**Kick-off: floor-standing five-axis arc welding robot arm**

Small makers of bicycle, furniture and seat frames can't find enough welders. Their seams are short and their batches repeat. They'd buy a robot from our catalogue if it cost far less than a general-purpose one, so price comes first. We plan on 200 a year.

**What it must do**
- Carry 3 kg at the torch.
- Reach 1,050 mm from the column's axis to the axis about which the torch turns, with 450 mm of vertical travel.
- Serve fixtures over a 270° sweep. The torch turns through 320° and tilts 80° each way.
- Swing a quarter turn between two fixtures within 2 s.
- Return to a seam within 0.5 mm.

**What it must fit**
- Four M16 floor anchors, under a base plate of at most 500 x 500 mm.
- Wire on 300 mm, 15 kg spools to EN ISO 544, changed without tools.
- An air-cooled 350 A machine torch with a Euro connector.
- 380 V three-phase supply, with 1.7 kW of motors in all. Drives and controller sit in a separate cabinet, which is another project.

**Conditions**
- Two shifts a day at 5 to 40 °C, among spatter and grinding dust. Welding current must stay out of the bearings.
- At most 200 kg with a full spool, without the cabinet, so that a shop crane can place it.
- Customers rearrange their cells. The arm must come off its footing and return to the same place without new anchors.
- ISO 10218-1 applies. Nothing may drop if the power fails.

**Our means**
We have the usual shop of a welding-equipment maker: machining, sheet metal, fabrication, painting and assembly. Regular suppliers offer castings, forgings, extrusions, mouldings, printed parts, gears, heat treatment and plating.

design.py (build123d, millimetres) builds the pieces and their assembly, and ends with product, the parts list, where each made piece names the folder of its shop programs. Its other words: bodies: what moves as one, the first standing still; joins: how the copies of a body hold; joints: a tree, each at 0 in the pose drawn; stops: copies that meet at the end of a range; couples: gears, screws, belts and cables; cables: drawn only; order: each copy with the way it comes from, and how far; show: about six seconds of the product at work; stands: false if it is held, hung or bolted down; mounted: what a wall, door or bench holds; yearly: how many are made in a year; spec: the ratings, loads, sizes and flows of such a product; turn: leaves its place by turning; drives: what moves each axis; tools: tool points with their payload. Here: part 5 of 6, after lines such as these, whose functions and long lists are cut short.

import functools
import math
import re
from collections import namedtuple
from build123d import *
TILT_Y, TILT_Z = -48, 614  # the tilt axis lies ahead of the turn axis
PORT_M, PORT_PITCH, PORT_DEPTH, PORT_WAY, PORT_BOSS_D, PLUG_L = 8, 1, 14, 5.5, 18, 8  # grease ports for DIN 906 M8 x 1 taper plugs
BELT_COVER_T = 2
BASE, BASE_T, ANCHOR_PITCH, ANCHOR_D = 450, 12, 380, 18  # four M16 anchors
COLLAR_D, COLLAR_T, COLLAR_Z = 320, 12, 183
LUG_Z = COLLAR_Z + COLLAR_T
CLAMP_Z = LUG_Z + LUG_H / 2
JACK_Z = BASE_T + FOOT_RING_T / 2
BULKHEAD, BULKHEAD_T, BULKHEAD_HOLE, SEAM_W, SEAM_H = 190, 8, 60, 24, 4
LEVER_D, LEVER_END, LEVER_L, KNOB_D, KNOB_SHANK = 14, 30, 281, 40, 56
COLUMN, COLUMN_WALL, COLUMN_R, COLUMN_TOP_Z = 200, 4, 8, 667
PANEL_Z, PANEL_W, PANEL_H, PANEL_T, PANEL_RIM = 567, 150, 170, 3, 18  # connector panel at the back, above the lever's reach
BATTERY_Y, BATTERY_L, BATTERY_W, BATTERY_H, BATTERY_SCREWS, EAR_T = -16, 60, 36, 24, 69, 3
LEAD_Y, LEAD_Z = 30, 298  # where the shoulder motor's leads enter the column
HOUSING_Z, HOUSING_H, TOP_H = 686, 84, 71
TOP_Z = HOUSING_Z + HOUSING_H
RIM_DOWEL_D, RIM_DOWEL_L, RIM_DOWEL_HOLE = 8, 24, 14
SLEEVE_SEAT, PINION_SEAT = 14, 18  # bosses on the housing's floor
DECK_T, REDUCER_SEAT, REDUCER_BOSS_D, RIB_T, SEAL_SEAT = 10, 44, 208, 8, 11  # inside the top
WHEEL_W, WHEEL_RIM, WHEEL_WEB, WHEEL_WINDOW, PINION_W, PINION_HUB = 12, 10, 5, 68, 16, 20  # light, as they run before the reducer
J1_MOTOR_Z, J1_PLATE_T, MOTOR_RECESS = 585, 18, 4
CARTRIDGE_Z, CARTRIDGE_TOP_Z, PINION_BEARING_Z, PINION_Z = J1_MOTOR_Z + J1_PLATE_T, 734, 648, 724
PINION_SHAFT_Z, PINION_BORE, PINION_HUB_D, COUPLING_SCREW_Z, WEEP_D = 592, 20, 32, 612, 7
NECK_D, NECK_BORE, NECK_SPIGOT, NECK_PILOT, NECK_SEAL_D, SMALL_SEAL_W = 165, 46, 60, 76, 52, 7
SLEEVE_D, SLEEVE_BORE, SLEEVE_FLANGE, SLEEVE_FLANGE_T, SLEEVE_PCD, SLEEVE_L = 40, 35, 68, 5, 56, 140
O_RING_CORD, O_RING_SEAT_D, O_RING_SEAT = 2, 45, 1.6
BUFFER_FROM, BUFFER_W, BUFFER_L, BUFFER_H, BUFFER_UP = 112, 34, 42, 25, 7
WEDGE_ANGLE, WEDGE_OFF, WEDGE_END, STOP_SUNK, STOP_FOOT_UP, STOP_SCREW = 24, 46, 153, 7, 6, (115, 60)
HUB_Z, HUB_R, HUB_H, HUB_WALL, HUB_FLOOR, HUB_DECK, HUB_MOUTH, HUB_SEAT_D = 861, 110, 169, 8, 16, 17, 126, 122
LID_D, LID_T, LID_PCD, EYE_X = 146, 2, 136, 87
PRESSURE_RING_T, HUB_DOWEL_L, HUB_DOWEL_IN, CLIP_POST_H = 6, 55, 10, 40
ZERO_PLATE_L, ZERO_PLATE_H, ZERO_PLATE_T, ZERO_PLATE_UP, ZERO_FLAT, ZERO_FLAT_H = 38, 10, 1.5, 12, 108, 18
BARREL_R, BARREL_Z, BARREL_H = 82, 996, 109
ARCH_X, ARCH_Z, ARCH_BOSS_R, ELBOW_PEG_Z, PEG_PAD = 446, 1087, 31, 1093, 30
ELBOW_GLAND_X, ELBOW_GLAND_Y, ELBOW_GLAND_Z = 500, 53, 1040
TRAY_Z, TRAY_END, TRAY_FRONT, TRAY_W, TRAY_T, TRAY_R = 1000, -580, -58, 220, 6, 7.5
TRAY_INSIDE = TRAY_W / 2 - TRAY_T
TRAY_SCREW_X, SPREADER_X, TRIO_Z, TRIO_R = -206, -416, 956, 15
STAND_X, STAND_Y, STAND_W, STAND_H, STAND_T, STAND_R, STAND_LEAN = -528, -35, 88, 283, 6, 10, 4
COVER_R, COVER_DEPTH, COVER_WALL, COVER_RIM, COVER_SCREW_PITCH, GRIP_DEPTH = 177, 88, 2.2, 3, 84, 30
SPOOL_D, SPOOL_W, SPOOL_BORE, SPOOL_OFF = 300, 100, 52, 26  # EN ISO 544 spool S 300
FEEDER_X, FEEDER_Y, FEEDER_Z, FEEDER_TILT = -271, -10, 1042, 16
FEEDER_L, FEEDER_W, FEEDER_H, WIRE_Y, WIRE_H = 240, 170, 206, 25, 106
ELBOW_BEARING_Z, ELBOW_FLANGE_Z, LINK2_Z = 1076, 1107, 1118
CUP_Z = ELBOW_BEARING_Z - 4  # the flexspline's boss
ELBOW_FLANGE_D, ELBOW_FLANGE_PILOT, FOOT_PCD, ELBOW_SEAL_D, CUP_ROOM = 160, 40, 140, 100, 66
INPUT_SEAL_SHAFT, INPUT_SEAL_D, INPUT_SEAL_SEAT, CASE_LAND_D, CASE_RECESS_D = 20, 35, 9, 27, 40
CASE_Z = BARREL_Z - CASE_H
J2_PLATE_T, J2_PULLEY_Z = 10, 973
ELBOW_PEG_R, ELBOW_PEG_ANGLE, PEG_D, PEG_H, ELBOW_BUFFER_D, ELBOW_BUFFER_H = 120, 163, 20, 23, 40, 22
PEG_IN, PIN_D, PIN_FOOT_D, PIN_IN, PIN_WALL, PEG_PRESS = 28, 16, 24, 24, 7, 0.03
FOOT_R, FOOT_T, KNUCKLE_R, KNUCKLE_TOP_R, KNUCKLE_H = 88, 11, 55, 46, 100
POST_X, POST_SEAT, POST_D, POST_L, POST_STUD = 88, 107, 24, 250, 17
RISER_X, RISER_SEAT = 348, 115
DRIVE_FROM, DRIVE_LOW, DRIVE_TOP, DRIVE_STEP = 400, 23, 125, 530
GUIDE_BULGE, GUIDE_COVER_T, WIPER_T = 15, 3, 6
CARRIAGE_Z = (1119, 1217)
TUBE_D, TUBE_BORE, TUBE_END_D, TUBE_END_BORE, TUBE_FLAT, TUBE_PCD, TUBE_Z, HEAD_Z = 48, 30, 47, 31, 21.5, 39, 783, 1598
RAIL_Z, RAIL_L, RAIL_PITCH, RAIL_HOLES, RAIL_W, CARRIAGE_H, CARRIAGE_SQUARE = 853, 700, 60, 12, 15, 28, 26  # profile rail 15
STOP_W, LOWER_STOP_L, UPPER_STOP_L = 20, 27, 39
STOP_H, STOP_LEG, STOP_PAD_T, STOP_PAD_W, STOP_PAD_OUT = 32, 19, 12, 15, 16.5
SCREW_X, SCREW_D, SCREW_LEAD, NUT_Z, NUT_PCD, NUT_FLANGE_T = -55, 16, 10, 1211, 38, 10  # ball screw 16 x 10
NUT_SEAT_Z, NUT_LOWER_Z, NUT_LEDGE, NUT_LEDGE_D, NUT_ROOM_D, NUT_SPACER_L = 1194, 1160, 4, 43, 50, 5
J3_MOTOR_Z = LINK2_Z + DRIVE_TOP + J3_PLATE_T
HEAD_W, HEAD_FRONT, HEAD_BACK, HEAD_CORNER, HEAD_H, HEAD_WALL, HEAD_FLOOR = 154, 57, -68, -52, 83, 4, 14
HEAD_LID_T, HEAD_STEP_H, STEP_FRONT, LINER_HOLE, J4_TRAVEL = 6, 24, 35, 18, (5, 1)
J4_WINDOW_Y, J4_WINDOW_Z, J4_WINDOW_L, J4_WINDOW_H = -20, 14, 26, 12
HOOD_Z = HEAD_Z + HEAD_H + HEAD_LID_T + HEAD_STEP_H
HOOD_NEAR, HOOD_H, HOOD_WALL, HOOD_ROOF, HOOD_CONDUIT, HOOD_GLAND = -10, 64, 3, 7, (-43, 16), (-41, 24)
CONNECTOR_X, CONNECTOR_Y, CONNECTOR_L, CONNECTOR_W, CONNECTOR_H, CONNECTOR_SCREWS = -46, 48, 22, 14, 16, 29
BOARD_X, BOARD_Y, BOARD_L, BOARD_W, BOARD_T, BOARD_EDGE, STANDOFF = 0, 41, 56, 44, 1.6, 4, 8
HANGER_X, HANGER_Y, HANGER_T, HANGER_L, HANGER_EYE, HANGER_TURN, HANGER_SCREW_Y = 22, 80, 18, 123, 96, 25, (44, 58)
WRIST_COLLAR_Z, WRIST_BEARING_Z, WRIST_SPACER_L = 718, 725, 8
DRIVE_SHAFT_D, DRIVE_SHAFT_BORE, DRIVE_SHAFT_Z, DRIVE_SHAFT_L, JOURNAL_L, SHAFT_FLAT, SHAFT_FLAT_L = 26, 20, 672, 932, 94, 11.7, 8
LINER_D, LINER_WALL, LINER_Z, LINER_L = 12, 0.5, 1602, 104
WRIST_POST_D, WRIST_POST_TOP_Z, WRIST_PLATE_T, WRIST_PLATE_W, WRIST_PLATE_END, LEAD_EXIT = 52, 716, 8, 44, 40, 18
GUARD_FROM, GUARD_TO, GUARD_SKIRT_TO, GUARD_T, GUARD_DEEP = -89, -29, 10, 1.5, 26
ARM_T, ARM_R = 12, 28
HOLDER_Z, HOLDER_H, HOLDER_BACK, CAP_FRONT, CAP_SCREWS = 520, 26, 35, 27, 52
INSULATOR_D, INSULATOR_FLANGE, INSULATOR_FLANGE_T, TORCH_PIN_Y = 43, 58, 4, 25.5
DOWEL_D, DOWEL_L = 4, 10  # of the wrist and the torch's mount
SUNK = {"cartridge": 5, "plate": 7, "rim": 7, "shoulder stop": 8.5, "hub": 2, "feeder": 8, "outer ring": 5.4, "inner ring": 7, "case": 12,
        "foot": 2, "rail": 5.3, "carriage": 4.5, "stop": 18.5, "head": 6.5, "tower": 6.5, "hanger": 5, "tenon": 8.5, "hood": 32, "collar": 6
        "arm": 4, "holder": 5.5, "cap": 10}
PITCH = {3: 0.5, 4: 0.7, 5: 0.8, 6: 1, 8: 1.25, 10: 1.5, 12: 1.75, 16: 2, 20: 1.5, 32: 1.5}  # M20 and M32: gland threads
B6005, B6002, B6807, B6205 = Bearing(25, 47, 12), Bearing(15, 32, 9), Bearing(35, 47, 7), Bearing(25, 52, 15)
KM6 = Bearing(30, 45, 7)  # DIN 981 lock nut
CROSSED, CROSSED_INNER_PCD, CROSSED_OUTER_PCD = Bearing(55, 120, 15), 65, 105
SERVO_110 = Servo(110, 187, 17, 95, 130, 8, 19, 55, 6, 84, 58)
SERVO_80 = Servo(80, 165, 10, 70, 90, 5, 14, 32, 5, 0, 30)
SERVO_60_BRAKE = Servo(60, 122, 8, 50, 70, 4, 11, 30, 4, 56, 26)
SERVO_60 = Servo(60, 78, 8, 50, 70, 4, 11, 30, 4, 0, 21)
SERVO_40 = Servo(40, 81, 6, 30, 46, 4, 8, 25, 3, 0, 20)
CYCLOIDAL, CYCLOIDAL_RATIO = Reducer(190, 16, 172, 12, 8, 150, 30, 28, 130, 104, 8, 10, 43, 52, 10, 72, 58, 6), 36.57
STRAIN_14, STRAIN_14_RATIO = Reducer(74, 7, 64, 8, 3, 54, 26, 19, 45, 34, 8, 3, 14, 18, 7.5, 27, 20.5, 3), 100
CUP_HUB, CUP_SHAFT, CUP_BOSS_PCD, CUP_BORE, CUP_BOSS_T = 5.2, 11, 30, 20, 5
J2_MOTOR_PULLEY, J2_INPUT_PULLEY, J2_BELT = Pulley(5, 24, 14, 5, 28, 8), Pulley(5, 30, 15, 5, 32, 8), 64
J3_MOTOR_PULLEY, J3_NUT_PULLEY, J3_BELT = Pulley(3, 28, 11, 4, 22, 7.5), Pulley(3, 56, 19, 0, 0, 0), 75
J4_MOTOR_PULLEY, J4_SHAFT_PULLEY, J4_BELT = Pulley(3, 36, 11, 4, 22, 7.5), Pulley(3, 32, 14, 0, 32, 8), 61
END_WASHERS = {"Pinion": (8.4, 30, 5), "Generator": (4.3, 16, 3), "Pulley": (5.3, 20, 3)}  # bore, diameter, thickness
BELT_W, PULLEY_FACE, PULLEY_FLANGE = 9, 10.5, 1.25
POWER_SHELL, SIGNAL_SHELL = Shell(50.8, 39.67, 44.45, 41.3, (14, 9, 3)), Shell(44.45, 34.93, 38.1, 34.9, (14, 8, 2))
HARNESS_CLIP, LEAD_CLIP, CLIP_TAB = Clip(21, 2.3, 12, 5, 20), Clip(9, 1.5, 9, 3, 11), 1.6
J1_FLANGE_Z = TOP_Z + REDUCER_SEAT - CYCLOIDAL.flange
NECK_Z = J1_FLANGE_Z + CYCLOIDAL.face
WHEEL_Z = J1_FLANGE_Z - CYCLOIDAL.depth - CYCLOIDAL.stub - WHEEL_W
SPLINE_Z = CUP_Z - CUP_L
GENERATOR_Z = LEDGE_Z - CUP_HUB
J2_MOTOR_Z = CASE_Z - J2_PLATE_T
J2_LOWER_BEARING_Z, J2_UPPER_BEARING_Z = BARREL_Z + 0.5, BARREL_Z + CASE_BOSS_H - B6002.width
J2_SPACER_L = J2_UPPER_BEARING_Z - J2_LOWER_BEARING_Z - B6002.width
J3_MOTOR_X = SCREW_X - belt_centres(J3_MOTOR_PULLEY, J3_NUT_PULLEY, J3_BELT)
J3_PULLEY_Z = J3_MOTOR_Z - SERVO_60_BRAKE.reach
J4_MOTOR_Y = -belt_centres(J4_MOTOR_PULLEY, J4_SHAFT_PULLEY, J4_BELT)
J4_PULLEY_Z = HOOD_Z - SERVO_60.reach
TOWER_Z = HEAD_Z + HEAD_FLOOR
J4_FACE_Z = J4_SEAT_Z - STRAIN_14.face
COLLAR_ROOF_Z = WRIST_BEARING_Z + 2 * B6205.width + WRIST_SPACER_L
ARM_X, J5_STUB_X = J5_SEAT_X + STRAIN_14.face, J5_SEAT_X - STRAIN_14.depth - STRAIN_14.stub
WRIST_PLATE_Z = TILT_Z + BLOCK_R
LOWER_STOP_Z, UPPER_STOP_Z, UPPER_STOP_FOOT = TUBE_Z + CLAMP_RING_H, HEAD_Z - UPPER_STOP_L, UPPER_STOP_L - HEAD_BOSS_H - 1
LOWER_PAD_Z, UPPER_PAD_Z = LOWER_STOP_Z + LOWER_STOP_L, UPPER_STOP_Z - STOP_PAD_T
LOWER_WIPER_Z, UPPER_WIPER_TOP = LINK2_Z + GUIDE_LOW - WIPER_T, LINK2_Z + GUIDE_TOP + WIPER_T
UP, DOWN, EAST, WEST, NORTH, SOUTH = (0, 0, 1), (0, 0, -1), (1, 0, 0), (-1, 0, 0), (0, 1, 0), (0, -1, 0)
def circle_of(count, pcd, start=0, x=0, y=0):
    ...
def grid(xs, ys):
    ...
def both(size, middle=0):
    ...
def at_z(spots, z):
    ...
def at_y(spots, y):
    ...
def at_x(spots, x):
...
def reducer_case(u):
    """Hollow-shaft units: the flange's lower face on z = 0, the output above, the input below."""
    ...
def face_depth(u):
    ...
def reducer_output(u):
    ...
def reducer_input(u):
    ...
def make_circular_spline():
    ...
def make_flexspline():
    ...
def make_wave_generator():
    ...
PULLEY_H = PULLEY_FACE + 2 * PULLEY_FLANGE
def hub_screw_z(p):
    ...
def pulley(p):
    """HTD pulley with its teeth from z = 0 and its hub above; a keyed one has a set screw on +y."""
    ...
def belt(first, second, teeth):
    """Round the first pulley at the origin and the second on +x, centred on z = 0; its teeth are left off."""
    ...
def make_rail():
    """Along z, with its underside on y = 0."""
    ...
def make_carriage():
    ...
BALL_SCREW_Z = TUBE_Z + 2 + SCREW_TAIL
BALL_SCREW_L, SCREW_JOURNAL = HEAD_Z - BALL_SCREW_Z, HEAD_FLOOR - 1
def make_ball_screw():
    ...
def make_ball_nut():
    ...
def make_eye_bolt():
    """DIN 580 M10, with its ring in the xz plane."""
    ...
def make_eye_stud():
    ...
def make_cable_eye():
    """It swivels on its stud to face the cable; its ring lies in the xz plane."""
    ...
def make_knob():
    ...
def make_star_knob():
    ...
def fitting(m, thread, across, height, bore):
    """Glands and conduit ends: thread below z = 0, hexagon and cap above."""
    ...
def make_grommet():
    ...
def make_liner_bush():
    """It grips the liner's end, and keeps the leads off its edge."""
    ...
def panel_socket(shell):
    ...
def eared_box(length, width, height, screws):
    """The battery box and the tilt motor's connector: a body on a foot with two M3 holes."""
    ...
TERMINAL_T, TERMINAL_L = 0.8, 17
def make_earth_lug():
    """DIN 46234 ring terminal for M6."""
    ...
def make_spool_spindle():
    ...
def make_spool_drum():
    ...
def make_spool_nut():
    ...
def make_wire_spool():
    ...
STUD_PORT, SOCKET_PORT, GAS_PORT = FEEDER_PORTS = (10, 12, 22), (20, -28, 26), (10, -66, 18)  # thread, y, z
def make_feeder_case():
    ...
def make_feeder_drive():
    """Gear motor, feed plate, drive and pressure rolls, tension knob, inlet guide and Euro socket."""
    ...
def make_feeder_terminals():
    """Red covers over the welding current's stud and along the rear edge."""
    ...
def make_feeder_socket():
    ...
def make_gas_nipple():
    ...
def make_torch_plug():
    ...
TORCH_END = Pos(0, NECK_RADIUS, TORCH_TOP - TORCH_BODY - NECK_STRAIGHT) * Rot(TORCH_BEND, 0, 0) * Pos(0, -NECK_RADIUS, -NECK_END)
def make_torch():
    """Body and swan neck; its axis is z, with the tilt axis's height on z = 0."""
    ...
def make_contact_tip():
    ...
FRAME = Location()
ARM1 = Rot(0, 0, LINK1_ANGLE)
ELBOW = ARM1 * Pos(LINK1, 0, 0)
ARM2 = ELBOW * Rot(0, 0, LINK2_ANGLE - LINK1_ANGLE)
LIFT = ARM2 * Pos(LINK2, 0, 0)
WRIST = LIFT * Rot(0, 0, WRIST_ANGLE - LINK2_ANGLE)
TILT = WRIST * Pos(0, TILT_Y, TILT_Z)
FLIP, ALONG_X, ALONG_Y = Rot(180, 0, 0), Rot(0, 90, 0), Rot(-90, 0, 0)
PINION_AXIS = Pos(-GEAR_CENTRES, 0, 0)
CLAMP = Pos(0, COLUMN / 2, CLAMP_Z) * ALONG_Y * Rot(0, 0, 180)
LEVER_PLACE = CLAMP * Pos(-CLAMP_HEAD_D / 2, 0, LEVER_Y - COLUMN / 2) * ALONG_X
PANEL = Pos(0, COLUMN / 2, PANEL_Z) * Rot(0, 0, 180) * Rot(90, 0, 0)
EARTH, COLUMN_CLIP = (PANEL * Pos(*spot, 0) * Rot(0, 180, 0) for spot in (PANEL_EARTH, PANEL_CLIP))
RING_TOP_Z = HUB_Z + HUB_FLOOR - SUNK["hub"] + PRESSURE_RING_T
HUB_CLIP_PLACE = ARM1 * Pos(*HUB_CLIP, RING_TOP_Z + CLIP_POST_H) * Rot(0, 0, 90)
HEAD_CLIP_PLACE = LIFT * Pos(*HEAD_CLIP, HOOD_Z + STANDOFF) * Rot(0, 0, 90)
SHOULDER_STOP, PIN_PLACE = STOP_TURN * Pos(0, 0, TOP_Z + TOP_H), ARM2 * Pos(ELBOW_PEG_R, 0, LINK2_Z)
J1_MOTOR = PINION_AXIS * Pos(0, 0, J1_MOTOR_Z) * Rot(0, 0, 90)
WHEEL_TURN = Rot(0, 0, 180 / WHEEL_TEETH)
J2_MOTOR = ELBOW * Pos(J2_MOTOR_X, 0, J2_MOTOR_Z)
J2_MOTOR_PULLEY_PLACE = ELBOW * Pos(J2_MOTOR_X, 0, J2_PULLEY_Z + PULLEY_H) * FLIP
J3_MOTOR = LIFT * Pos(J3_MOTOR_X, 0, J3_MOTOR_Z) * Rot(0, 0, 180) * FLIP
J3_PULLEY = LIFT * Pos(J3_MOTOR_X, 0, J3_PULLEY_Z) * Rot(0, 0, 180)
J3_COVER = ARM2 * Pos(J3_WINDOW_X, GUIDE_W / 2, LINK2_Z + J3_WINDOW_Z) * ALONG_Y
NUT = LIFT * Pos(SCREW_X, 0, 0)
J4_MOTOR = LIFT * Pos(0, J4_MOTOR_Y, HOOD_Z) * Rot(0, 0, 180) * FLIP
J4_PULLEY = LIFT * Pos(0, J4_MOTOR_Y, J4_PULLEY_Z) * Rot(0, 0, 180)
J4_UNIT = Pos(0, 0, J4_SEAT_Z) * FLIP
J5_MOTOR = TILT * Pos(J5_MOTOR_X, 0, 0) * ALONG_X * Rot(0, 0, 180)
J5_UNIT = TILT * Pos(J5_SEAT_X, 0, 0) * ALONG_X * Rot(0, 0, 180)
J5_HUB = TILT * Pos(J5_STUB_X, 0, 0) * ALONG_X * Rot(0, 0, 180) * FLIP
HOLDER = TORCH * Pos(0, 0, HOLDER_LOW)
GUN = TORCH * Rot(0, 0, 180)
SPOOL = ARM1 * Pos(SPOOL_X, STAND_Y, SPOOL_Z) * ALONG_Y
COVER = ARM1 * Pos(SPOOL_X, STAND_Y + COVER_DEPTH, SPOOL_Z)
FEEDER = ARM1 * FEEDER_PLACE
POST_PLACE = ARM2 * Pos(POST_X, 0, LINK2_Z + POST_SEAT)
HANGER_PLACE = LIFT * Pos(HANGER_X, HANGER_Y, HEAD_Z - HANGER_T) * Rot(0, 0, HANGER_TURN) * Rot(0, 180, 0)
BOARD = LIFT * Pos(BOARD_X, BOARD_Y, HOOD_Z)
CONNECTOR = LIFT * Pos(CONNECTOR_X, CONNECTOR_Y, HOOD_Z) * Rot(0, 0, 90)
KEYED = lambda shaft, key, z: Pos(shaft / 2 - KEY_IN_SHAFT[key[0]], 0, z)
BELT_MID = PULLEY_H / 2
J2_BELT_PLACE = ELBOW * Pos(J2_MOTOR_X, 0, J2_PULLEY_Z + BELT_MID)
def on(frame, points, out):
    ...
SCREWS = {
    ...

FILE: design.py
    "Guard screw": ("ISO7380 M3x8", "wrist", on(WRIST, at_z(GUARD_HOLES, WRIST_PLATE_Z + WRIST_PLATE_T + GUARD_T), UP)),
    "Arm screw": ("ISO4762 M3x14", "torch", on(TILT, at_x(SMALL_FACE_HOLES, ARM_X + ARM_T - SUNK["arm"]), EAST)),
    "Holder screw": ("ISO4762 M5x20", "torch", on(TILT, at_x(ARM_HOLES, ARM_X + ARM_T - SUNK["holder"]), EAST)),
    "Torch clamp screw": ("ISO4762 M4x30", "torch", on(HOLDER, at_y(CAP_HOLES, SUNK["cap"] - CAP_FRONT), SOUTH)),
}


def screws(name):
    standard, _, places = SCREWS[name]
    return [place * screw(standard) for place in places]


def copies(piece, places):
    return [place * piece for place in places]


def heights(frame, *zs):
    return [frame * Pos(0, 0, z) for z in zs]


J1_BEARINGS = heights(PINION_AXIS, PINION_BEARING_Z, PINION_Z - B6005.width)
J2_BEARINGS = heights(ELBOW, J2_LOWER_BEARING_Z, J2_UPPER_BEARING_Z)
NUT_BEARINGS = heights(NUT, NUT_LOWER_Z, NUT_SEAT_Z - B6807.width)
OUTER_SPACER_L = NUT_SEAT_Z - NUT_LOWER_Z - 2 * B6807.width
SHAFT_BEARING_Z = WRIST_BEARING_Z, COLLAR_ROOF_Z - B6205.width
RAILS = [LIFT * Rot(0, 0, turn) * Pos(0, TUBE_FLAT, 0) for turn in (0, 180)]
BUFFERS = [SHOULDER_STOP * Rot(0, 0, side * WEDGE_ANGLE) * Pos(BUFFER_FROM + BUFFER_W / 2, side * (BUFFER_L / 2 - WEDGE_OFF), BUFFER_UP)
           for side in (-1, 1)]
GREASE_PLUGS = [*on(FRAME, at_z(FILL_HOLES, TOP_Z + TOP_H), UP), *on(FRAME, at_z(DRAIN_HOLES, HOUSING_Z), DOWN),
                *on(ARM1 * Pos(0, 0, HUB_Z), ELBOW_PORTS, ELBOW_PORT_WAY)]
CONDUIT_ENDS = [ARM1 * Pos(ARCH_X, 0, ARCH_Z), ARM2 * Pos(RISER_X, 0, LINK2_Z + RISER_SEAT), LIFT * Pos(*HOOD_CONDUIT, HOOD_Z + HOOD_H)]
GLANDS = [*on(FRAME, [(-COLUMN / 2, LEAD_Y, LEAD_Z)], WEST), *on(ARM1, [(ELBOW_GLAND_X, ELBOW_GLAND_Y, ELBOW_GLAND_Z)], NORTH),
          ARM2 * Pos(J3_GLAND_X, J3_GLAND_Y, J3_MOTOR_Z)]
EYES = [POST_PLACE * Pos(0, 0, POST_L) * Rot(0, 0, 125), HANGER_PLACE * Pos(0, POST_D / 2 - 3, HANGER_EYE) * ALONG_Y * Rot(0, 0, 130)]
STOP_SEAT = lambda z: LIFT * Pos(0, -TUBE_FLAT, z) * Rot(90, 0, 0)
STOP_PADS = [STOP_SEAT(z) * Pos(0, 0, STOP_PAD_OUT) for z in (LOWER_PAD_Z, UPPER_PAD_Z)]
J4_WINDOW = LIFT * Location(Plane.YZ.offset(STEP_FRONT)) * Pos(J4_WINDOW_Y, HEAD_Z + HEAD_H + J4_WINDOW_Z)
INPUT_SEAL_TOP = CASE_Z + CASE_SEAL_SEAT + SMALL_SEAL_W
BULKHEAD_SHIFT = (COLUMN - BULKHEAD) / 2 - COLUMN_WALL
SMALL_DOWELS = [*on(WRIST, at_z(BLOCK_DOWELS, WRIST_PLATE_Z - DOWEL_L / 2), UP), *on(TILT, at_x(ARM_DOWELS, ARM_X - 2 - DOWEL_L / 2), EAST),
                HOLDER * Pos(0, TORCH_PIN_Y, INSULATOR_TOP - DOWEL_L)]

if __name__ == "__main__":
    assembly = Compound(children=[
        FRAME * make_base_plate(),  # Base plate-1
        Pos(0, 0, BASE_T) * make_foot_ring(),  # Foot ring-1
        Pos(0, 0, SOCKET_Z) * make_socket(),  # Socket-1
        Pos(0, 0, COLLAR_Z) * make_base_collar(),  # Base collar-1
        *copies(make_clamp_lug(), [Rot(0, 0, turn) * Pos(0, 0, LUG_Z) for turn in (0, 90)]),  # Clamp lug
        CLAMP * make_clamp_screw(),  # Clamp screw-1
        LEVER_PLACE * make_lever(),  # Lever-1
        LEVER_PLACE * Pos(0, 0, LEVER_L) * make_knob(),  # Knob-1
        Pos(0, 0, BASE_T) * make_column(),  # Column-1
        *copies(make_bulkhead(), heights(Pos(BULKHEAD_SHIFT, BULKHEAD_SHIFT), JACK_Z - BULKHEAD_T / 2, CLAMP_Z - BULKHEAD_T / 2)),  # Bulkhead
        Pos(0, 0, COLUMN_TOP_Z) * make_column_flange(),  # Column flange-1
        PANEL * make_connector_panel(),  # Connector panel-1
        PANEL * Pos(*PLUG_SPOTS[0], PANEL_T) * panel_socket(POWER_SHELL),  # Panel socket-1
        PANEL * Pos(*PLUG_SPOTS[1], PANEL_T) * panel_socket(SIGNAL_SHELL),  # Signal socket-1
        PANEL * Pos(0, BATTERY_Y, PANEL_T) * eared_box(BATTERY_L, BATTERY_W, BATTERY_H, BATTERY_SCREWS),  # Battery box-1
        *copies(p_clip(HARNESS_CLIP), [COLUMN_CLIP, HUB_CLIP_PLACE]),  # Harness clip
        EARTH * ring(6.4, 11, TERMINAL_T),  # Earth lock washer-1
        EARTH * Pos(0, 0, TERMINAL_T) * make_earth_lug(),  # Earth lug-1
        EARTH * Pos(0, 0, 2 * TERMINAL_T) * hexagon(6, 10, 5.2),  # Earth nut-1
        Pos(0, 0, HOUSING_Z) * make_shoulder_housing(),  # Shoulder housing-1
        Pos(0, 0, TOP_Z) * make_shoulder_top(),  # Shoulder top-1
        *copies(ring(0, RIM_DOWEL_D, RIM_DOWEL_L), on(FRAME, at_z(RIM_DOWELS, TOP_Z - RIM_DOWEL_L / 2), UP)),  # Rim dowel
        PINION_AXIS * Pos(0, 0, CARTRIDGE_Z) * make_pinion_cartridge(),  # Pinion cartridge-1
        PINION_AXIS * Pos(0, 0, J1_MOTOR_Z) * make_shoulder_motor_plate(),  # Shoulder motor plate-1
        J1_MOTOR * servo_case(SERVO_110),  # Shoulder motor-1
        PINION_AXIS * Pos(0, 0, J1_MOTOR_Z) * servo_rotor(SERVO_110),  # Shoulder rotor-1
        PINION_AXIS * Pos(0, 0, PINION_SHAFT_Z) * make_pinion_shaft(),  # Pinion shaft-1
        *copies(bearing_ring(B6005, False), J1_BEARINGS),  # Pinion bearing outer
        *copies(bearing_ring(B6005, True), J1_BEARINGS),  # Pinion bearing inner
        PINION_AXIS * KEYED(PINION_BORE, PINION_KEY, PINION_SHAFT_Z + PINION_KEY_AT) * parallel_key(*PINION_KEY),  # Pinion key-1
        PINION_AXIS * Pos(0, 0, CARTRIDGE_TOP_Z - 1) * FLIP * lip_seal(PINION_HUB_D, B6005.od, SMALL_SEAL_W),  # Pinion seal-1
        PINION_AXIS * Pos(0, 0, PINION_Z) * make_pinion(),  # Pinion-1
        PINION_AXIS * Pos(0, 0, PINION_Z + PINION_HUB + PINION_W) * ring(*END_WASHERS["Pinion"]),  # Pinion washer-1
        WHEEL_TURN * Pos(0, 0, WHEEL_Z) * make_centre_gear(),  # Centre gear-1
        Pos(0, 0, J1_FLANGE_Z) * reducer_case(CYCLOIDAL),  # Shoulder reducer case-1
        WHEEL_TURN * Pos(0, 0, J1_FLANGE_Z) * reducer_input(CYCLOIDAL),  # Shoulder reducer input-1
        ARM1 * Pos(0, 0, J1_FLANGE_Z) * reducer_output(CYCLOIDAL),  # Shoulder reducer output-1
        Pos(0, 0, TOP_Z + TOP_H - SEAL_SEAT) * lip_seal(CYCLOIDAL.face_d, CYCLOIDAL.body, 10),  # Shoulder seal-1
        Pos(0, 0, HOUSING_Z + SLEEVE_SEAT) * make_cable_sleeve(),  # Cable sleeve-1
        Pos(0, 0, HOUSING_Z + SLEEVE_SEAT - O_RING_SEAT / 2) * make_o_ring(),  # Sleeve O-ring-1
        ARM1 * Pos(0, 0, NECK_Z) * make_neck(),  # Neck-1
        ARM1 * Pos(0, 0, NECK_Z - 2) * lip_seal(SLEEVE_D, NECK_SEAL_D, SMALL_SEAL_W),  # Sleeve seal-1
        ARM1 * Pos(*HUB_DOWEL, NECK_Z - HUB_DOWEL_IN) * ring(0, 8, HUB_DOWEL_L),  # Hub dowel-1
        SHOULDER_STOP * make_shoulder_stop(),  # Shoulder stop-1
        *copies(make_shoulder_buffer(), BUFFERS),  # Shoulder buffer
        *copies(make_grease_plug(), GREASE_PLUGS),  # Grease plug
        *copies(make_stop_peg(), on(ARM1, at_z(ELBOW_PEGS, ELBOW_PEG_Z), UP)),  # Stop peg
        ARM1 * Pos(0, 0, HUB_Z) * make_link_1(),  # Link 1-1
        ARM1 * Pos(0, 0, RING_TOP_Z - PRESSURE_RING_T) * make_pressure_ring(),  # Pressure ring-1
        ARM1 * Pos(*HUB_CLIP, RING_TOP_Z) * standoff(5, 8, CLIP_POST_H, PRESSURE_RING_T - 1),  # Clip post-1
        ARM1 * Pos(0, -ZERO_FLAT, HUB_Z + ZERO_PLATE_UP) * Rot(90, 0, 0) * make_zero_plate(),  # Zero plate-1
        ARM1 * Pos(0, 0, HUB_Z + HUB_H) * make_hub_lid(),  # Hub lid-1
        ARM1 * Pos(EYE_X, 0, HUB_Z + HUB_H) * make_eye_bolt(),  # Lifting eye-1
        *copies(make_eye_stud(), EYES),  # Eye stud
        *copies(make_cable_eye(), EYES),  # Cable eye
        ARM1 * Pos(0, 0, TRAY_Z) * FLIP * make_tail_tray(),  # Tail tray-1
        ARM1 * Pos(SPREADER_X, -TRAY_INSIDE, TRIO_Z) * ALONG_Y * make_tray_spreader(),  # Tray spreader-1
        ARM1 * Pos(STAND_X, STAND_Y, TRAY_Z) * Rot(90, 0, 0) * make_spool_stand(),  # Spool stand-1
        COVER * Rot(90, 0, 0) * make_spool_cover(),  # Spool cover-1
        COVER * ALONG_Y * make_spool_lid(),  # Spool lid-1
        SPOOL * make_spool_spindle(),  # Spool spindle-1
        SPOOL * Pos(0, 0, -STAND_T) * FLIP * hexagon(16, 24, 14.8),  # Spindle nut-1
        SPOOL * make_spool_drum(),  # Spool drum-1
        SPOOL * Pos(0, 0, SPOOL_OFF) * make_wire_spool(),  # Wire spool-1
        SPOOL * Pos(0, 0, SPOOL_OFF + SPOOL_W) * make_spool_nut(),  # Spool nut-1
        SPOOL * Pos(0, 0, 2 * COVER_DEPTH) * make_star_knob(),  # Lid knob-1
        ARM1 * Pos(0, FEEDER_Y, TRAY_Z) * make_feeder_bracket(),  # Feeder bracket-1
        FEEDER * make_feeder_pad(),  # Feeder pad-1
        FEEDER * make_feeder_case(),  # Feeder case-1
        FEEDER * make_feeder_drive(),  # Feeder drive-1
        FEEDER * make_feeder_terminals(),  # Feeder terminals-1
        FEEDER * Pos(0, *SOCKET_PORT[1:]) * Rot(0, -90, 0) * make_feeder_socket(),  # Feeder socket-1
        FEEDER * Pos(0, *GAS_PORT[1:]) * Rot(0, -90, 0) * make_gas_nipple(),  # Gas nipple-1
        FEEDER * Pos(FEEDER_L, WIRE_Y, WIRE_H) * ALONG_X * make_torch_plug(),  # Torch plug-1
        ELBOW * Pos(0, 0, ELBOW_BEARING_Z) * crossed_ring(False),  # Elbow bearing outer-1
        ARM2 * Pos(0, 0, ELBOW_BEARING_Z) * crossed_ring(True),  # Elbow bearing inner-1
        ELBOW * Pos(0, 0, BARREL_Z + BARREL_H - SEAL_SEAT) * lip_seal(ELBOW_SEAL_D, CROSSED.od, 10),  # Elbow seal-1
        ARM2 * Pos(0, 0, CUP_Z) * make_elbow_flange(),  # Elbow flange-1
        ARM2 * Pos(0, 0, SPLINE_Z) * make_flexspline(),  # Flexspline-1
        ELBOW * Pos(0, 0, SPLINE_Z) * make_circular_spline(),  # Circular spline-1
        ELBOW * Pos(0, 0, GENERATOR_Z) * make_wave_generator(),  # Wave generator-1
        ELBOW * Pos(0, 0, SPLINE_Z) * ring(*END_WASHERS["Generator"]),  # Generator washer-1
        ELBOW * KEYED(CUP_SHAFT, GENERATOR_KEY, J2_SHAFT_Z + GENERATOR_KEY_AT) * parallel_key(*GENERATOR_KEY),  # Generator key-1
        ELBOW * Pos(0, 0, J2_SHAFT_Z) * make_elbow_shaft(),  # Elbow shaft-1
        *copies(bearing_ring(B6002, False), J2_BEARINGS),  # Elbow shaft bearing outer
        *copies(bearing_ring(B6002, True), J2_BEARINGS),  # Elbow shaft bearing inner
        ELBOW * Pos(0, 0, J2_LOWER_BEARING_Z - 2.5) * ring(15.1, 20, 2.5),  # Pulley spacer-1
        J2_BEARINGS[0] * Pos(0, 0, B6002.width) * ring(15.1, 20, J2_SPACER_L),  # Bearing spacer-1
        ELBOW * KEYED(B6002.bore, J2_PULLEY_KEY, J2_SHAFT_Z + J2_PULLEY_KEY_AT) * parallel_key(*J2_PULLEY_KEY),  # Pulley key-1
        ELBOW * Pos(0, 0, J2_PULLEY_Z) * pulley(J2_INPUT_PULLEY),  # Elbow input pulley-1
        ELBOW * Pos(0, 0, J2_PULLEY_Z) * FLIP * ring(*END_WASHERS["Pulley"]),  # Pulley washer-1
        ELBOW * Pos(0, 0, CASE_Z) * make_belt_case(),  # Belt case-1
        ELBOW * Pos(0, 0, INPUT_SEAL_TOP) * FLIP * lip_seal(INPUT_SEAL_SHAFT, INPUT_SEAL_D, SMALL_SEAL_W),  # Elbow input seal-1
        ELBOW * Pos(0, 0, J2_MOTOR_Z) * make_elbow_motor_plate(),  # Elbow motor plate-1
        ELBOW * Pos(0, 0, J2_MOTOR_Z - BELT_COVER_T) * make_elbow_belt_cover(),  # Elbow belt cover-1
        J2_MOTOR * servo_case(SERVO_80),  # Elbow motor-1
        J2_MOTOR * servo_rotor(SERVO_80),  # Elbow rotor-1
        J2_MOTOR_PULLEY_PLACE * pulley(J2_MOTOR_PULLEY),  # Elbow motor pulley-1
        J2_BELT_PLACE * belt(J2_MOTOR_PULLEY, J2_INPUT_PULLEY, J2_BELT),  # Elbow belt-1
        ARM2 * Pos(0, 0, LINK2_Z) * make_link_2(),  # Link 2-1
        PIN_PLACE * make_buffer_pin(),  # Buffer pin-1
        PIN_PLACE * FLIP * ring(PIN_D, ELBOW_BUFFER_D, ELBOW_BUFFER_H),  # Elbow buffer-1
        J3_COVER * make_lift_belt_cover(),  # Lift belt cover-1
        ARM2 * Pos(0, 0, LINK2_Z + KNUCKLE_H) * fitting(32, 11, 46, 34, 25),  # Elbow fitting-1
        *copies(fitting(32, 11, 46, 34, 22), CONDUIT_ENDS),  # Conduit fitting
        *copies(fitting(20, 8, 24, 20, 14), GLANDS),  # Gland
        POST_PLACE * make_cable_post(),  # Cable post-1
        NUT * Pos(0, 0, NUT_SLEEVE_Z) * make_nut_sleeve(),  # Nut sleeve-1
        *copies(bearing_ring(B6807, False), NUT_BEARINGS),  # Nut bearing outer
        *copies(bearing_ring(B6807, True), NUT_BEARINGS),  # Nut bearing inner
        NUT_BEARINGS[0] * Pos(0, 0, B6807.width) * ring(NUT_LEDGE_D, B6807.od - 0.1, OUTER_SPACER_L),  # Nut bearing spacer-1
        NUT * Pos(0, 0, NUT_SEAT_Z) * make_bearing_retainer(),  # Bearing retainer-1
        NUT * Pos(0, 0, NUT_LOWER_Z - NUT_SPACER_L) * ring(B6807.bore + 0.1, 39, NUT_SPACER_L),  # Lock nut spacer-1
        NUT * Pos(0, 0, NUT_LOWER_Z - NUT_SPACER_L) * make_lock_nut(),  # Sleeve lock nut-1
        NUT * Pos(0, 0, NUT_Z) * make_ball_nut(),  # Ball nut-1
        NUT * Pos(0, 0, BALL_SCREW_Z) * make_ball_screw(),  # Ball screw-1
        NUT * Pos(0, 0, NUT_Z + NUT_FLANGE_T) * pulley(J3_NUT_PULLEY),  # Nut pulley-1
        LIFT * Pos(J3_MOTOR_X, 0, LINK2_Z + DRIVE_TOP) * make_lift_motor_plate(),  # Lift motor plate-1
        J3_MOTOR * servo_case(SERVO_60_BRAKE),  # Lift motor-1
        J3_MOTOR * servo_rotor(SERVO_60_BRAKE),  # Lift rotor-1
        J3_PULLEY * pulley(J3_MOTOR_PULLEY),  # Lift motor pulley-1
        LIFT * Pos(J3_MOTOR_X, 0, J3_PULLEY_Z + BELT_MID) * belt(J3_MOTOR_PULLEY, J3_NUT_PULLEY, J3_BELT),  # Lift belt-1
        LIFT * Pos(0, 0, TUBE_Z) * make_lift_tube(),  # Lift tube-1

        *copies(make_rail(), [rail * Pos(0, 0, RAIL_Z) for rail in RAILS]),  # Rail
        *copies(make_carriage(), [rail * Pos(0, 0, z) for rail in RAILS for z in CARRIAGE_Z]),  # Carriage
        *copies(make_carriage_shim(), [rail * Pos(0, CARRIAGE_H, z) * ALONG_Y for rail in RAILS for z in CARRIAGE_Z]),  # Carriage shim
        LIFT * Pos(0, 0, LINK2_Z) * make_guide_cover(),  # Guide cover-1
        *copies(make_wiper(), heights(LIFT, LOWER_WIPER_Z, UPPER_WIPER_TOP - WIPER_T)),  # Wiper
        STOP_SEAT(LOWER_STOP_Z) * make_lower_stop(),  # Lower stop-1
        STOP_SEAT(UPPER_STOP_Z) * make_upper_stop(),  # Upper stop-1
        *copies(make_stop_pad(), STOP_PADS),  # Stop pad
        LIFT * Pos(0, 0, TUBE_Z) * make_screw_bracket(),  # Screw bracket-1
        LIFT * Pos(0, 0, HEAD_Z) * make_head_box(),  # Head box-1
        NUT * Pos(0, 0, HEAD_Z + HEAD_FLOOR) * ring(6.4, 17, 3),  # Ball screw washer-1
        LIFT * Pos(0, 0, TOWER_Z) * make_bearing_tower(),  # Bearing tower-1
        LIFT * Pos(0, 0, J4_PULLEY_Z + PULLEY_H) * FLIP * pulley(J4_SHAFT_PULLEY),  # Shaft pulley-1
        LIFT * Pos(0, 0, HEAD_Z + HEAD_H) * make_head_lid(),  # Head lid-1
        J4_WINDOW * make_window_plug(),  # Window plug-1
        J4_MOTOR * servo_case(SERVO_60),  # Turn motor-1
        J4_MOTOR * servo_rotor(SERVO_60),  # Turn rotor-1
        J4_PULLEY * pulley(J4_MOTOR_PULLEY),  # Turn motor pulley-1
        LIFT * Pos(0, J4_MOTOR_Y, J4_PULLEY_Z + BELT_MID) * Rot(0, 0, 90) * belt(J4_MOTOR_PULLEY, J4_SHAFT_PULLEY, J4_BELT),  # Turn belt-1
        *copies(standoff(3, 5.5, STANDOFF, 5), on(BOARD, at_z(BOARD_HOLES, 0), UP) + on(LIFT, at_z([HEAD_CLIP], HOOD_Z), UP)),  # Standoff
        BOARD * Pos(0, 0, STANDOFF) * make_junction_board(),  # Junction board-1
        CONNECTOR * eared_box(CONNECTOR_L, CONNECTOR_W, CONNECTOR_H, CONNECTOR_SCREWS),  # Tilt connector-1
        HEAD_CLIP_PLACE * p_clip(LEAD_CLIP),  # Lead clip-1
        LIFT * Pos(0, 0, HOOD_Z) * make_head_hood(),  # Head hood-1
        LIFT * Pos(0, 0, HOOD_Z) * make_conduit_stand(),  # Conduit stand-1
        on(LIFT, [(HOOD_GLAND[0], HOOD_NEAR, HOOD_Z + HOOD_GLAND[1])], SOUTH)[0] * make_grommet(),  # Grommet-1
        LIFT * Pos(HANGER_X, 0, HEAD_Z - HANGER_T) * make_hanger_plate(),  # Hanger plate-1
        HANGER_PLACE * make_cable_hanger(),  # Cable hanger-1
        LIFT * Pos(0, 0, WRIST_COLLAR_Z) * make_wrist_collar(),  # Wrist collar-1
        *copies(bearing_ring(B6205, False), heights(LIFT, *SHAFT_BEARING_Z)),  # Shaft bearing outer
        *copies(bearing_ring(B6205, True), heights(WRIST, *SHAFT_BEARING_Z)),  # Shaft bearing inner
        LIFT * Pos(0, 0, WRIST_BEARING_Z + B6205.width) * ring(46, B6205.od - 0.1, WRIST_SPACER_L),  # Shaft bearing spacer-1
        LIFT * Pos(0, 0, CIRCLIP_Z) * make_circlip(),  # Collar circlip-1
        LIFT * J4_UNIT * reducer_case(STRAIN_14),  # Turn reducer case-1
        LIFT * J4_UNIT * reducer_input(STRAIN_14),  # Turn reducer input-1
        WRIST * J4_UNIT * reducer_output(STRAIN_14),  # Turn reducer output-1
        WRIST * Pos(0, 0, J4_FACE_Z) * make_shaft_hub(),  # Shaft hub-1
        WRIST * Pos(0, 0, DRIVE_SHAFT_Z) * make_drive_shaft(),  # Drive shaft-1
        WRIST * Pos(0, 0, LINER_Z) * make_cable_liner(),  # Cable liner-1
        WRIST * Pos(0, 0, LINER_Z + LINER_L) * make_liner_bush(),  # Liner bush-1
        WRIST * Pos(0, 0, WRIST_PLATE_Z) * make_wrist_bracket(),  # Wrist bracket-1
        TILT * make_wrist_block(),  # Wrist block-1
        J5_MOTOR * servo_case(SERVO_40),  # Tilt motor-1
        J5_MOTOR * servo_rotor(SERVO_40),  # Tilt rotor-1
        J5_HUB * make_motor_hub(),  # Motor hub-1
        J5_UNIT * reducer_case(STRAIN_14),  # Tilt reducer case-1
        J5_UNIT * reducer_input(STRAIN_14),  # Tilt reducer input-1
        J5_UNIT * reducer_output(STRAIN_14),  # Tilt reducer output-1
        WRIST * Pos(0, TILT_Y, WRIST_PLATE_Z + WRIST_PLATE_T + GUARD_T) * FLIP * make_motor_guard(),  # Motor guard-1
        TILT * Pos(ARM_X, 0, 0) * make_torch_arm(),  # Torch arm-1
        HOLDER * make_torch_holder(),  # Torch holder-1
        HOLDER * make_torch_cap(),  # Torch cap-1
        *copies(ring(0, DOWEL_D, DOWEL_L), SMALL_DOWELS),  # Wrist dowel
        HOLDER * make_torch_insulator(),  # Torch insulator-1
        GUN * make_torch(),  # Torch-1
        GUN * TORCH_END * make_contact_tip(),  # Contact tip-1
        *screws("Lug screw"),  # Lug screw
        *screws("Side clamp bolt"),  # Side clamp bolt
        *screws("Jack screw"),  # Jack screw
        *screws("Lever set screw"),  # Lever set screw
        *screws("Panel screw"),  # Panel screw
        *screws("Socket screw"),  # Socket screw
        *screws("Battery screw"),  # Battery screw
        *screws("Column clip screw"),  # Column clip screw
        *screws("Earth stud"),  # Earth stud
        *screws("Column screw"),  # Column screw
        *screws("Cartridge screw"),  # Cartridge screw
        *screws("Shoulder plate screw"),  # Shoulder plate screw
        *screws("Shoulder motor screw"),  # Shoulder motor screw
        *screws("Coupling screw"),  # Coupling screw
        *screws("Pinion screw"),  # Pinion screw
        *screws("Sleeve screw"),  # Sleeve screw
        *screws("Shoulder reducer screw"),  # Shoulder reducer screw
        *screws("Centre gear screw"),  # Centre gear screw
        *screws("Rim screw"),  # Rim screw
        *screws("Shoulder stop screw"),  # Shoulder stop screw
        *screws("Hub screw"),  # Hub screw
        *screws("Hub clip screw"),  # Hub clip screw
        *screws("Hub lid screw"),  # Hub lid screw
        *screws("Tray screw"),  # Tray screw
        *screws("Spreader screw"),  # Spreader screw
        *screws("Tray earth bolt"),  # Tray earth bolt
        *screws("Stand screw"),  # Stand screw
        *screws("Cover screw"),  # Cover screw
        *screws("Bracket screw"),  # Bracket screw
        *screws("Feeder screw"),  # Feeder screw
        *screws("Pad screw"),  # Pad screw
        *screws("Outer ring screw"),  # Outer ring screw
        *screws("Inner ring screw"),  # Inner ring screw
        *screws("Flexspline screw"),  # Flexspline screw
        *screws("Spline screw"),  # Spline screw
        *screws("Generator screw"),  # Generator screw
        *screws("Elbow pulley screw"),  # Elbow pulley screw
        *screws("Belt case screw"),  # Belt case screw
        *screws("Elbow plate screw"),  # Elbow plate screw
        *screws("Elbow motor screw"),  # Elbow motor screw
        *screws("Elbow cover screw"),  # Elbow cover screw
        *screws("Elbow pulley set screw"),  # Elbow pulley set screw
        *screws("Foot screw"),  # Foot screw
        *screws("Retainer screw"),  # Retainer screw
        *screws("Ball nut screw"),  # Ball nut screw
        *screws("Lift plate screw"),  # Lift plate screw
        *screws("Lift motor screw"),  # Lift motor screw
        *screws("Lift pulley set screw"),  # Lift pulley set screw
        *screws("Lift cover screw"),  # Lift cover screw
        *screws("Rail screw"),  # Rail screw
        *screws("Carriage screw"),  # Carriage screw
        *screws("Guide cover screw"),  # Guide cover screw
        *screws("Upper wiper screw"),  # Upper wiper screw
        *screws("Lower wiper screw"),  # Lower wiper screw
        *screws("Stop screw"),  # Stop screw
        *screws("Bracket set screw"),  # Bracket set screw
        *screws("Head screw"),  # Head screw
        *screws("Ball screw end screw"),  # Ball screw end screw
        *screws("Ball screw set screw"),  # Ball screw set screw
        *screws("Tower screw"),  # Tower screw
        *screws("Hanger screw"),  # Hanger screw
        *screws("Tenon screw"),  # Tenon screw
        *screws("Shaft pulley screw"),  # Shaft pulley screw
        *screws("Head lid screw"),  # Head lid screw
        *screws("Turn motor screw"),  # Turn motor screw
        *screws("Turn pulley set screw"),  # Turn pulley set screw
        *screws("Board screw"),  # Board screw
        *screws("Connector screw"),  # Connector screw
        *screws("Head clip screw"),  # Head clip screw
        *screws("Hood screw"),  # Hood screw
        *screws("Conduit stand screw"),  # Conduit stand screw
        *screws("Collar screw"),  # Collar screw
        *screws("Shaft hub screw"),  # Shaft hub screw
        *screws("Turn reducer screw"),  # Turn reducer screw
        *screws("Wrist screw"),  # Wrist screw
        *screws("Wrist set screw"),  # Wrist set screw
        *screws("Block screw"),  # Block screw
        *screws("Motor hub screw"),  # Motor hub screw
        *screws("Tilt reducer screw"),  # Tilt reducer screw
        *screws("Tilt motor screw"),  # Tilt motor screw
        *screws("Guard screw"),  # Guard screw
        *screws("Arm screw"),  # Arm screw
        *screws("Holder screw"),  # Holder screw
        *screws("Torch clamp screw"),  # Torch clamp screw
    ])

# ---- The product

ORANGE, DARK, BLACK, BRIGHT = "#e8541c paint", "#3a3c40 paint", "#18181a paint", "aluminium"
STEEL, ALLOY, CAST, SHAFT, TOUGH = "mild steel S235", "aluminium 6061-T6", "aluminium A356", "steel C45", "alloy steel 42CrMo4"
MADE = {
    "Base plate": (STEEL, ORANGE), "Foot ring": (STEEL, ORANGE), "Socket": (STEEL, ORANGE), "Base collar": (STEEL, ORANGE),
    "Clamp lug": (STEEL, ORANGE),
    "Clamp screw": (TOUGH, "blackened steel"), "Lever": (TOUGH, "blackened steel"), "Column": (STEEL, DARK), "Bulkhead": (STEEL, DARK),
    "Column flange": (STEEL, DARK), "Connector panel": (STEEL, "zinc steel"),
    "Shoulder housing": (CAST, DARK), "Shoulder top": (CAST, ORANGE), "Pinion cartridge": (ALLOY, BLACK), "Shoulder motor plate": (ALLOY, BLACK),
    "Pinion shaft": (TOUGH, "steel"), "Pinion": ("case-hardening steel 16MnCr5", "steel"), "Centre gear": (TOUGH, "steel"),
    "Cable sleeve": ("acetal (POM)", "white plastic"),
    "Neck": (SHAFT, ORANGE), "Stop peg": (SHAFT, ORANGE), "Link 1": (CAST, ORANGE), "Hub lid": (STEEL, ORANGE), "Tail tray": (STEEL, ORANGE),
    "Tray spreader": (ALLOY, ORANGE),
    "Spool stand": ("structural steel S355", BLACK), "Spool cover": ("ABS", "#202022 plastic"), "Spool lid": ("ABS", "#202022 plastic"),
    "Feeder bracket": (STEEL, BLACK), "Feeder pad": ("phenolic laminate", "black plastic"),
    "Elbow flange": ("aluminium 7075-T6", "black anodised"), "Elbow shaft": (SHAFT, "steel"), "Belt case": (ALLOY, BLACK),
    "Elbow motor plate": (ALLOY, BLACK),
    "Link 2": (CAST, ORANGE), "Cable post": (ALLOY, BRIGHT), "Nut sleeve": (SHAFT, "steel"), "Lift motor plate": (ALLOY, ORANGE),
    "Lift tube": (ALLOY, BRIGHT), "Guide cover": ("PA12", ORANGE),
    "Carriage shim": ("stainless steel 304", "stainless steel"),
    "Wiper": (STEEL, BLACK), "Lower stop": (ALLOY, ORANGE), "Upper stop": (ALLOY, ORANGE), "Screw bracket": (ALLOY, ORANGE),
    "Head box": (ALLOY, ORANGE), "Bearing tower": (ALLOY, BRIGHT),
    "Head lid": (ALLOY, ORANGE), "Junction board": ("FR4", "green"), "Head hood": (ALLOY, ORANGE), "Hanger plate": (ALLOY, "black anodised"),
    "Cable hanger": (ALLOY, BRIGHT), "Wrist collar": (ALLOY, ORANGE),
    "Shaft hub": (STEEL, "steel"), "Drive shaft": (STEEL, "steel"), "Cable liner": ("stainless steel 304", "stainless steel"),
    "Wrist bracket": (ALLOY, BRIGHT), "Wrist block": (ALLOY, BRIGHT),
    "Motor hub": (SHAFT, "steel"), "Motor guard": ("aluminium 5052-H32", BRIGHT), "Torch arm": (ALLOY, BRIGHT), "Torch holder": (ALLOY, BRIGHT),
    "Torch insulator": ("phenolic laminate", "black plastic"), "Torch cap": (ALLOY, BRIGHT), "Shoulder stop": (ALLOY, ORANGE),
    "Pressure ring": ("structural steel S355", "zinc steel"), "Zero plate": ("aluminium 5052-H32", BRIGHT), "Bearing retainer": (STEEL, "zinc steel"),
    "Buffer pin": (TOUGH, "blackened steel"), "Conduit stand": (ALLOY, ORANGE), "Elbow belt cover": (STEEL, BLACK),
    "Lift belt cover": (STEEL, ORANGE),
}


def thread(m, start, way, length, male=False, pitch=None):
    return {"male": male, "d": m, "pitch": pitch or PITCH[m], "from": list(start), "to": list(Vector(start) + Vector(way) * length)}


def threads(m, points, way, length):
    return [thread(m, p, way, length) for p in points]


def bought(name, material, finish, grams, *tapped_holes, **more):
    return {"bought": name, "material": material, "finish": finish, "grams": grams, **({"threads": list(tapped_holes)} if tapped_holes else {}),
            **more}


def motor(prefix, name, grams):
    name += ", absolute encoder with 3.6 V backup, thermal protector"
    return {f"{prefix} motor": bought(name, "aluminium", "#1b1b1d paint", round(0.8 * grams)),
            f"{prefix} rotor": bought(name, "steel", "steel", round(0.2 * grams))}


def reducer(prefix, name, u, grams):
    return {f"{prefix} reducer case": bought(name, "alloy steel", "steel", round(0.6 * grams)),
            f"{prefix} reducer output": bought(name, "bearing steel", "steel", round(0.28 * grams),
                                               *threads(u.face_screw, at_z(circle_of(u.face_count, u.face_pcd), u.face), DOWN, face_depth(u))),
            f"{prefix} reducer input": bought(name, "alloy steel", "steel", round(0.12 * grams),
                                              *threads(u.stub_screw, at_z(circle_of(6, u.stub_pcd), -u.depth - u.stub), UP, u.stub - 1))}


def belt_wheel(p, grams):
    hub = [thread(4, (0, p.hub_d / 2, hub_screw_z(p)), SOUTH, (p.hub_d - p.bore) / 2)] if p.key else []
    return bought(f"timing pulley HTD {p.pitch}M, {p.teeth} teeth, {BELT_W} mm belt, bore {p.bore}", "aluminium 6061", "aluminium", grams, *hub)


def toothed_belt(p, teeth):
    return bought(f"timing belt HTD {p.pitch}M, {BELT_W} wide, endless, {teeth * p.pitch} long", "rubber", "black rubber",
                  round(teeth * p.pitch**2 / 140), flexible=True)


def rings(prefix, name, grams):
    return {f"{prefix} outer": {"bought": name, **grams}, f"{prefix} inner": {"bought": name, **grams}}


CUP_SET = "strain wave reducer, cup component set 25, high torque, 80 to 1, 82 N m"
SMALL_UNIT = "strain wave reducer, hollow unit 14, high torque, 100 to 1, 10 N m, bore 14"
CROSSED_NAME = "bolted crossed roller bearing 55 x 120 x 15, static 29.5 kN"
GUIDE = "profile rail and carriage 15, standard, 700 long, 11.4 kN"
BALL_SCREW = f"ball screw and nut 16 x 10, thread {BALL_SCREW_L} long, ends machined to order, 10.8 kN"
FEEDER_NAME = "MIG wire feeder, 24 V 80 W, with gas valve, Euro socket and M6 brass inserts"
SPOOL_HUB = "wire spool hub with drag brake, for 52 mm spools"
TORCH_NAME = "machine MIG torch, 350 A, air cooled, M6 tip, cable that unscrews from the body"
SWIVEL = "swivel cable guide ring, bore 34, M10 stud"
URETHANE = "polyurethane rubber"
EYE = thread(10, (0, 0, 0), DOWN, 17, True)
BOUGHT = {
    **motor("Shoulder", "AC servo motor, 110 frame, 800 W, 4 N m, 2000 rpm, 220 V, 8 N m brake, shaft seal", 6800),
    **motor("Elbow", "AC servo motor, 80 frame, 400 W, 1.27 N m, 3000 rpm, 220 V, brake", 3000),
    **motor("Lift", "AC servo motor, 60 frame, 200 W, 0.64 N m, 3000 rpm, 220 V, brake", 1400),
    **motor("Turn", "AC servo motor, 60 frame, 200 W, 0.64 N m, 3000 rpm, 220 V", 900),
    **motor("Tilt", "AC servo motor, 40 frame, 100 W, 0.32 N m, 3000 rpm, 220 V, brake", 650),
    **reducer("Shoulder", "cycloidal reducer, hollow shaft, flange 190, 36.57 to 1, 265 N m, tilting moment 980 N m", CYCLOIDAL, 8500),
    **reducer("Turn", SMALL_UNIT, STRAIN_14, 710), **reducer("Tilt", SMALL_UNIT, STRAIN_14, 710),
    "Circular spline": bought(CUP_SET, "cast iron", "grey steel", 210), "Flexspline": bought(CUP_SET, "alloy steel", "steel", 84),
    "Wave generator": bought(CUP_SET, "bearing steel", "steel", 126),
    "Elbow bearing outer": bought(CROSSED_NAME, "bearing steel", "ground steel", 631),
    "Elbow bearing inner": bought(CROSSED_NAME, "bearing steel", "ground steel", 369,
                                  *threads(5, at_z(INNER_RING_HOLES, CROSSED.width), DOWN, CROSSED.width)),
    **rings("Pinion bearing", "BEARING 6005", {}), **rings("Shaft bearing", "BEARING 6205", {}),
    **{f"Elbow shaft bearing {part}": bought("ball bearing 6002-2RS, 15 x 32 x 9", "bearing steel", "ground steel", grams)
       for part, grams in (("outer", 21), ("inner", 9))},
    **rings("Nut bearing", "ball bearing 6807-2RS, 35 x 47 x 7", {"material": "bearing steel", "finish": "ground steel", "grams": 14}),
    "Shoulder seal": bought("rotary shaft seal 130 x 150 x 10, type A", "rubber NBR", "black rubber", 55),
    "Elbow seal": bought("rotary shaft seal 100 x 120 x 10, type A", "rubber NBR", "black rubber", 42),
    "Pinion seal": bought("rotary shaft seal 32 x 47 x 7, type A", "rubber NBR", "black rubber", 10),
    "Sleeve seal": bought("rotary shaft seal 40 x 52 x 7, type A", "rubber NBR", "black rubber", 10), "Sleeve O-ring": {"bought": "ORING 40x2"},
    "Elbow input seal": bought("rotary shaft seal 20 x 35 x 7, type A", "rubber NBR", "black rubber", 10),
    "Grease plug": bought("taper screw plug DIN906 M8x1, steel, hexagon socket 4", STEEL, "blackened steel", 2.5,
                          thread(PORT_M, (0, 0, 0), DOWN, PLUG_L, True, PORT_PITCH) | {"taper": "1:16"}),
    "Collar circlip": bought("bore circlip DIN 472 52 x 2, groove 55 x 2.15", "spring steel", "blackened spring steel", 8.8, flexible=True),
    "Shoulder buffer": bought(f"urethane buffer block {BUFFER_H} x {BUFFER_W} x {BUFFER_L}, 95 Shore A", URETHANE, "black rubber", 43),
    "Elbow buffer": bought(f"urethane spring {ELBOW_BUFFER_D} x {PIN_D} x {ELBOW_BUFFER_H}, 95 Shore A", URETHANE, "#e8541c plastic", 28),
    "Stop pad": bought(f"urethane buffer pad {STOP_PAD_W} x {STOP_W} x {STOP_PAD_T}, 80 Shore A", URETHANE, "#e8541c plastic", 4.3),
    "Window plug": bought(f"oblong blanking plug for a {J4_WINDOW_L} x {J4_WINDOW_H} hole", "rubber EPDM", "black rubber", 1.5),
    "Hub dowel": {"bought": f"ISO2338 8x{HUB_DOWEL_L}"}, "Wrist dowel": {"bought": f"ISO2338 {DOWEL_D}x{DOWEL_L}"},
    "Rim dowel": {"bought": f"ISO2338 {RIM_DOWEL_D}x{RIM_DOWEL_L}"}, "Spindle nut": {"bought": "ISO4032 M16", "finish": "blackened steel"},
    "Earth nut": {"bought": "ISO4032 M6"},
    "Earth lock washer": bought("serrated lock washer DIN 6798 A6.4", "spring steel", "zinc steel", 0.4),
    "Earth lug": bought("ring lug DIN 46234, M6, 2.5 mm2", "copper", "tin", 1.5),
    **{name: bought(f"parallel key DIN 6885 A {w} x {w} x {length}", "steel C45", "steel", round(w * w * length / 135))
       for name, (w, length) in (("Pinion key", PINION_KEY), ("Generator key", GENERATOR_KEY), ("Pulley key", J2_PULLEY_KEY))},
    **{f"{name} washer": bought(f"shaft end washer {bore} x {d} x {t}", "steel", "blackened steel", round((d * d - bore * bore) * t / 162, 1))
       for name, (bore, d, t) in END_WASHERS.items()},
    "Pulley spacer": bought("spacer ring 15 x 20 x 2.5", "steel", "steel", 2.7),
    "Bearing spacer": bought(f"spacer ring 15 x 20 x {J2_SPACER_L:g}", "steel", "steel", 8),
    "Nut bearing spacer": bought(f"spacer ring 43 x 47 x {OUTER_SPACER_L}", "steel", "steel", 43),
    "Lock nut spacer": bought(f"spacer ring 35 x 39 x {NUT_SPACER_L}", "steel", "steel", 9),
    "Shaft bearing spacer": bought(f"spacer ring 46 x 52 x {WRIST_SPACER_L}", "steel", "steel", 28),
    "Elbow motor pulley": belt_wheel(J2_MOTOR_PULLEY, 45), "Elbow input pulley": belt_wheel(J2_INPUT_PULLEY, 70),
    "Lift motor pulley": belt_wheel(J3_MOTOR_PULLEY, 22),
    "Nut pulley": belt_wheel(J3_NUT_PULLEY, 65), "Turn motor pulley": belt_wheel(J4_MOTOR_PULLEY, 35),
    "Shaft pulley": belt_wheel(J4_SHAFT_PULLEY, 30),
    "Elbow belt": toothed_belt(J2_MOTOR_PULLEY, J2_BELT), "Lift belt": toothed_belt(J3_MOTOR_PULLEY, J3_BELT),
    "Turn belt": toothed_belt(J4_MOTOR_PULLEY, J4_BELT),
    "Rail": bought(GUIDE, "bearing steel", "ground steel", 1015),
    "Carriage": bought(GUIDE, "bearing steel", "ground steel", 180,
                       *threads(4, at_y(grid(both(CARRIAGE_SQUARE), both(CARRIAGE_SQUARE)), CARRIAGE_H), SOUTH, 6)),
    "Ball screw": bought(BALL_SCREW, "bearing steel", "grey steel", 1150, thread(6, (0, 0, BALL_SCREW_L + SCREW_JOURNAL), DOWN, 16)),
    "Ball nut": bought(BALL_SCREW, "bearing steel", "steel", 260),
    "Ball screw washer": bought("thick washer 6.4 x 17 x 3", "steel", "blackened steel", 4.5),
    "Sleeve lock nut": bought("slotted lock nut DIN 981 KM6, M30x1.5", "steel", "blackened steel", 43,
                              thread(KM6.bore, (0, 0, 0), DOWN, KM6.width, pitch=1.5)),
    "Lifting eye": bought("eye bolt DIN580 M10, 230 kg", "steel", ORANGE, 105, EYE),
    "Eye stud": bought(SWIVEL, "steel", "zinc steel", 25, EYE), "Cable eye": bought(SWIVEL, "PA6", "#c8c8c4 plastic", 9),
    "Knob": bought("ball knob 40 mm with shank, M10", "bakelite", "black plastic", 65, thread(10, (0, 0, 0), UP, 24)),
    "Lid knob": bought("star knob 50 mm, M8 x 14", "PA6", "black plastic", 35, thread(8, (0, 0, 0), DOWN, 14, True)),
    "Conduit fitting": bought("swivelling conduit fitting M32x1.5, with a strain relief insert that grips the leads", "PA6", "black plastic", 45,
                              thread(32, (0, 0, 0), DOWN, 11, True)),
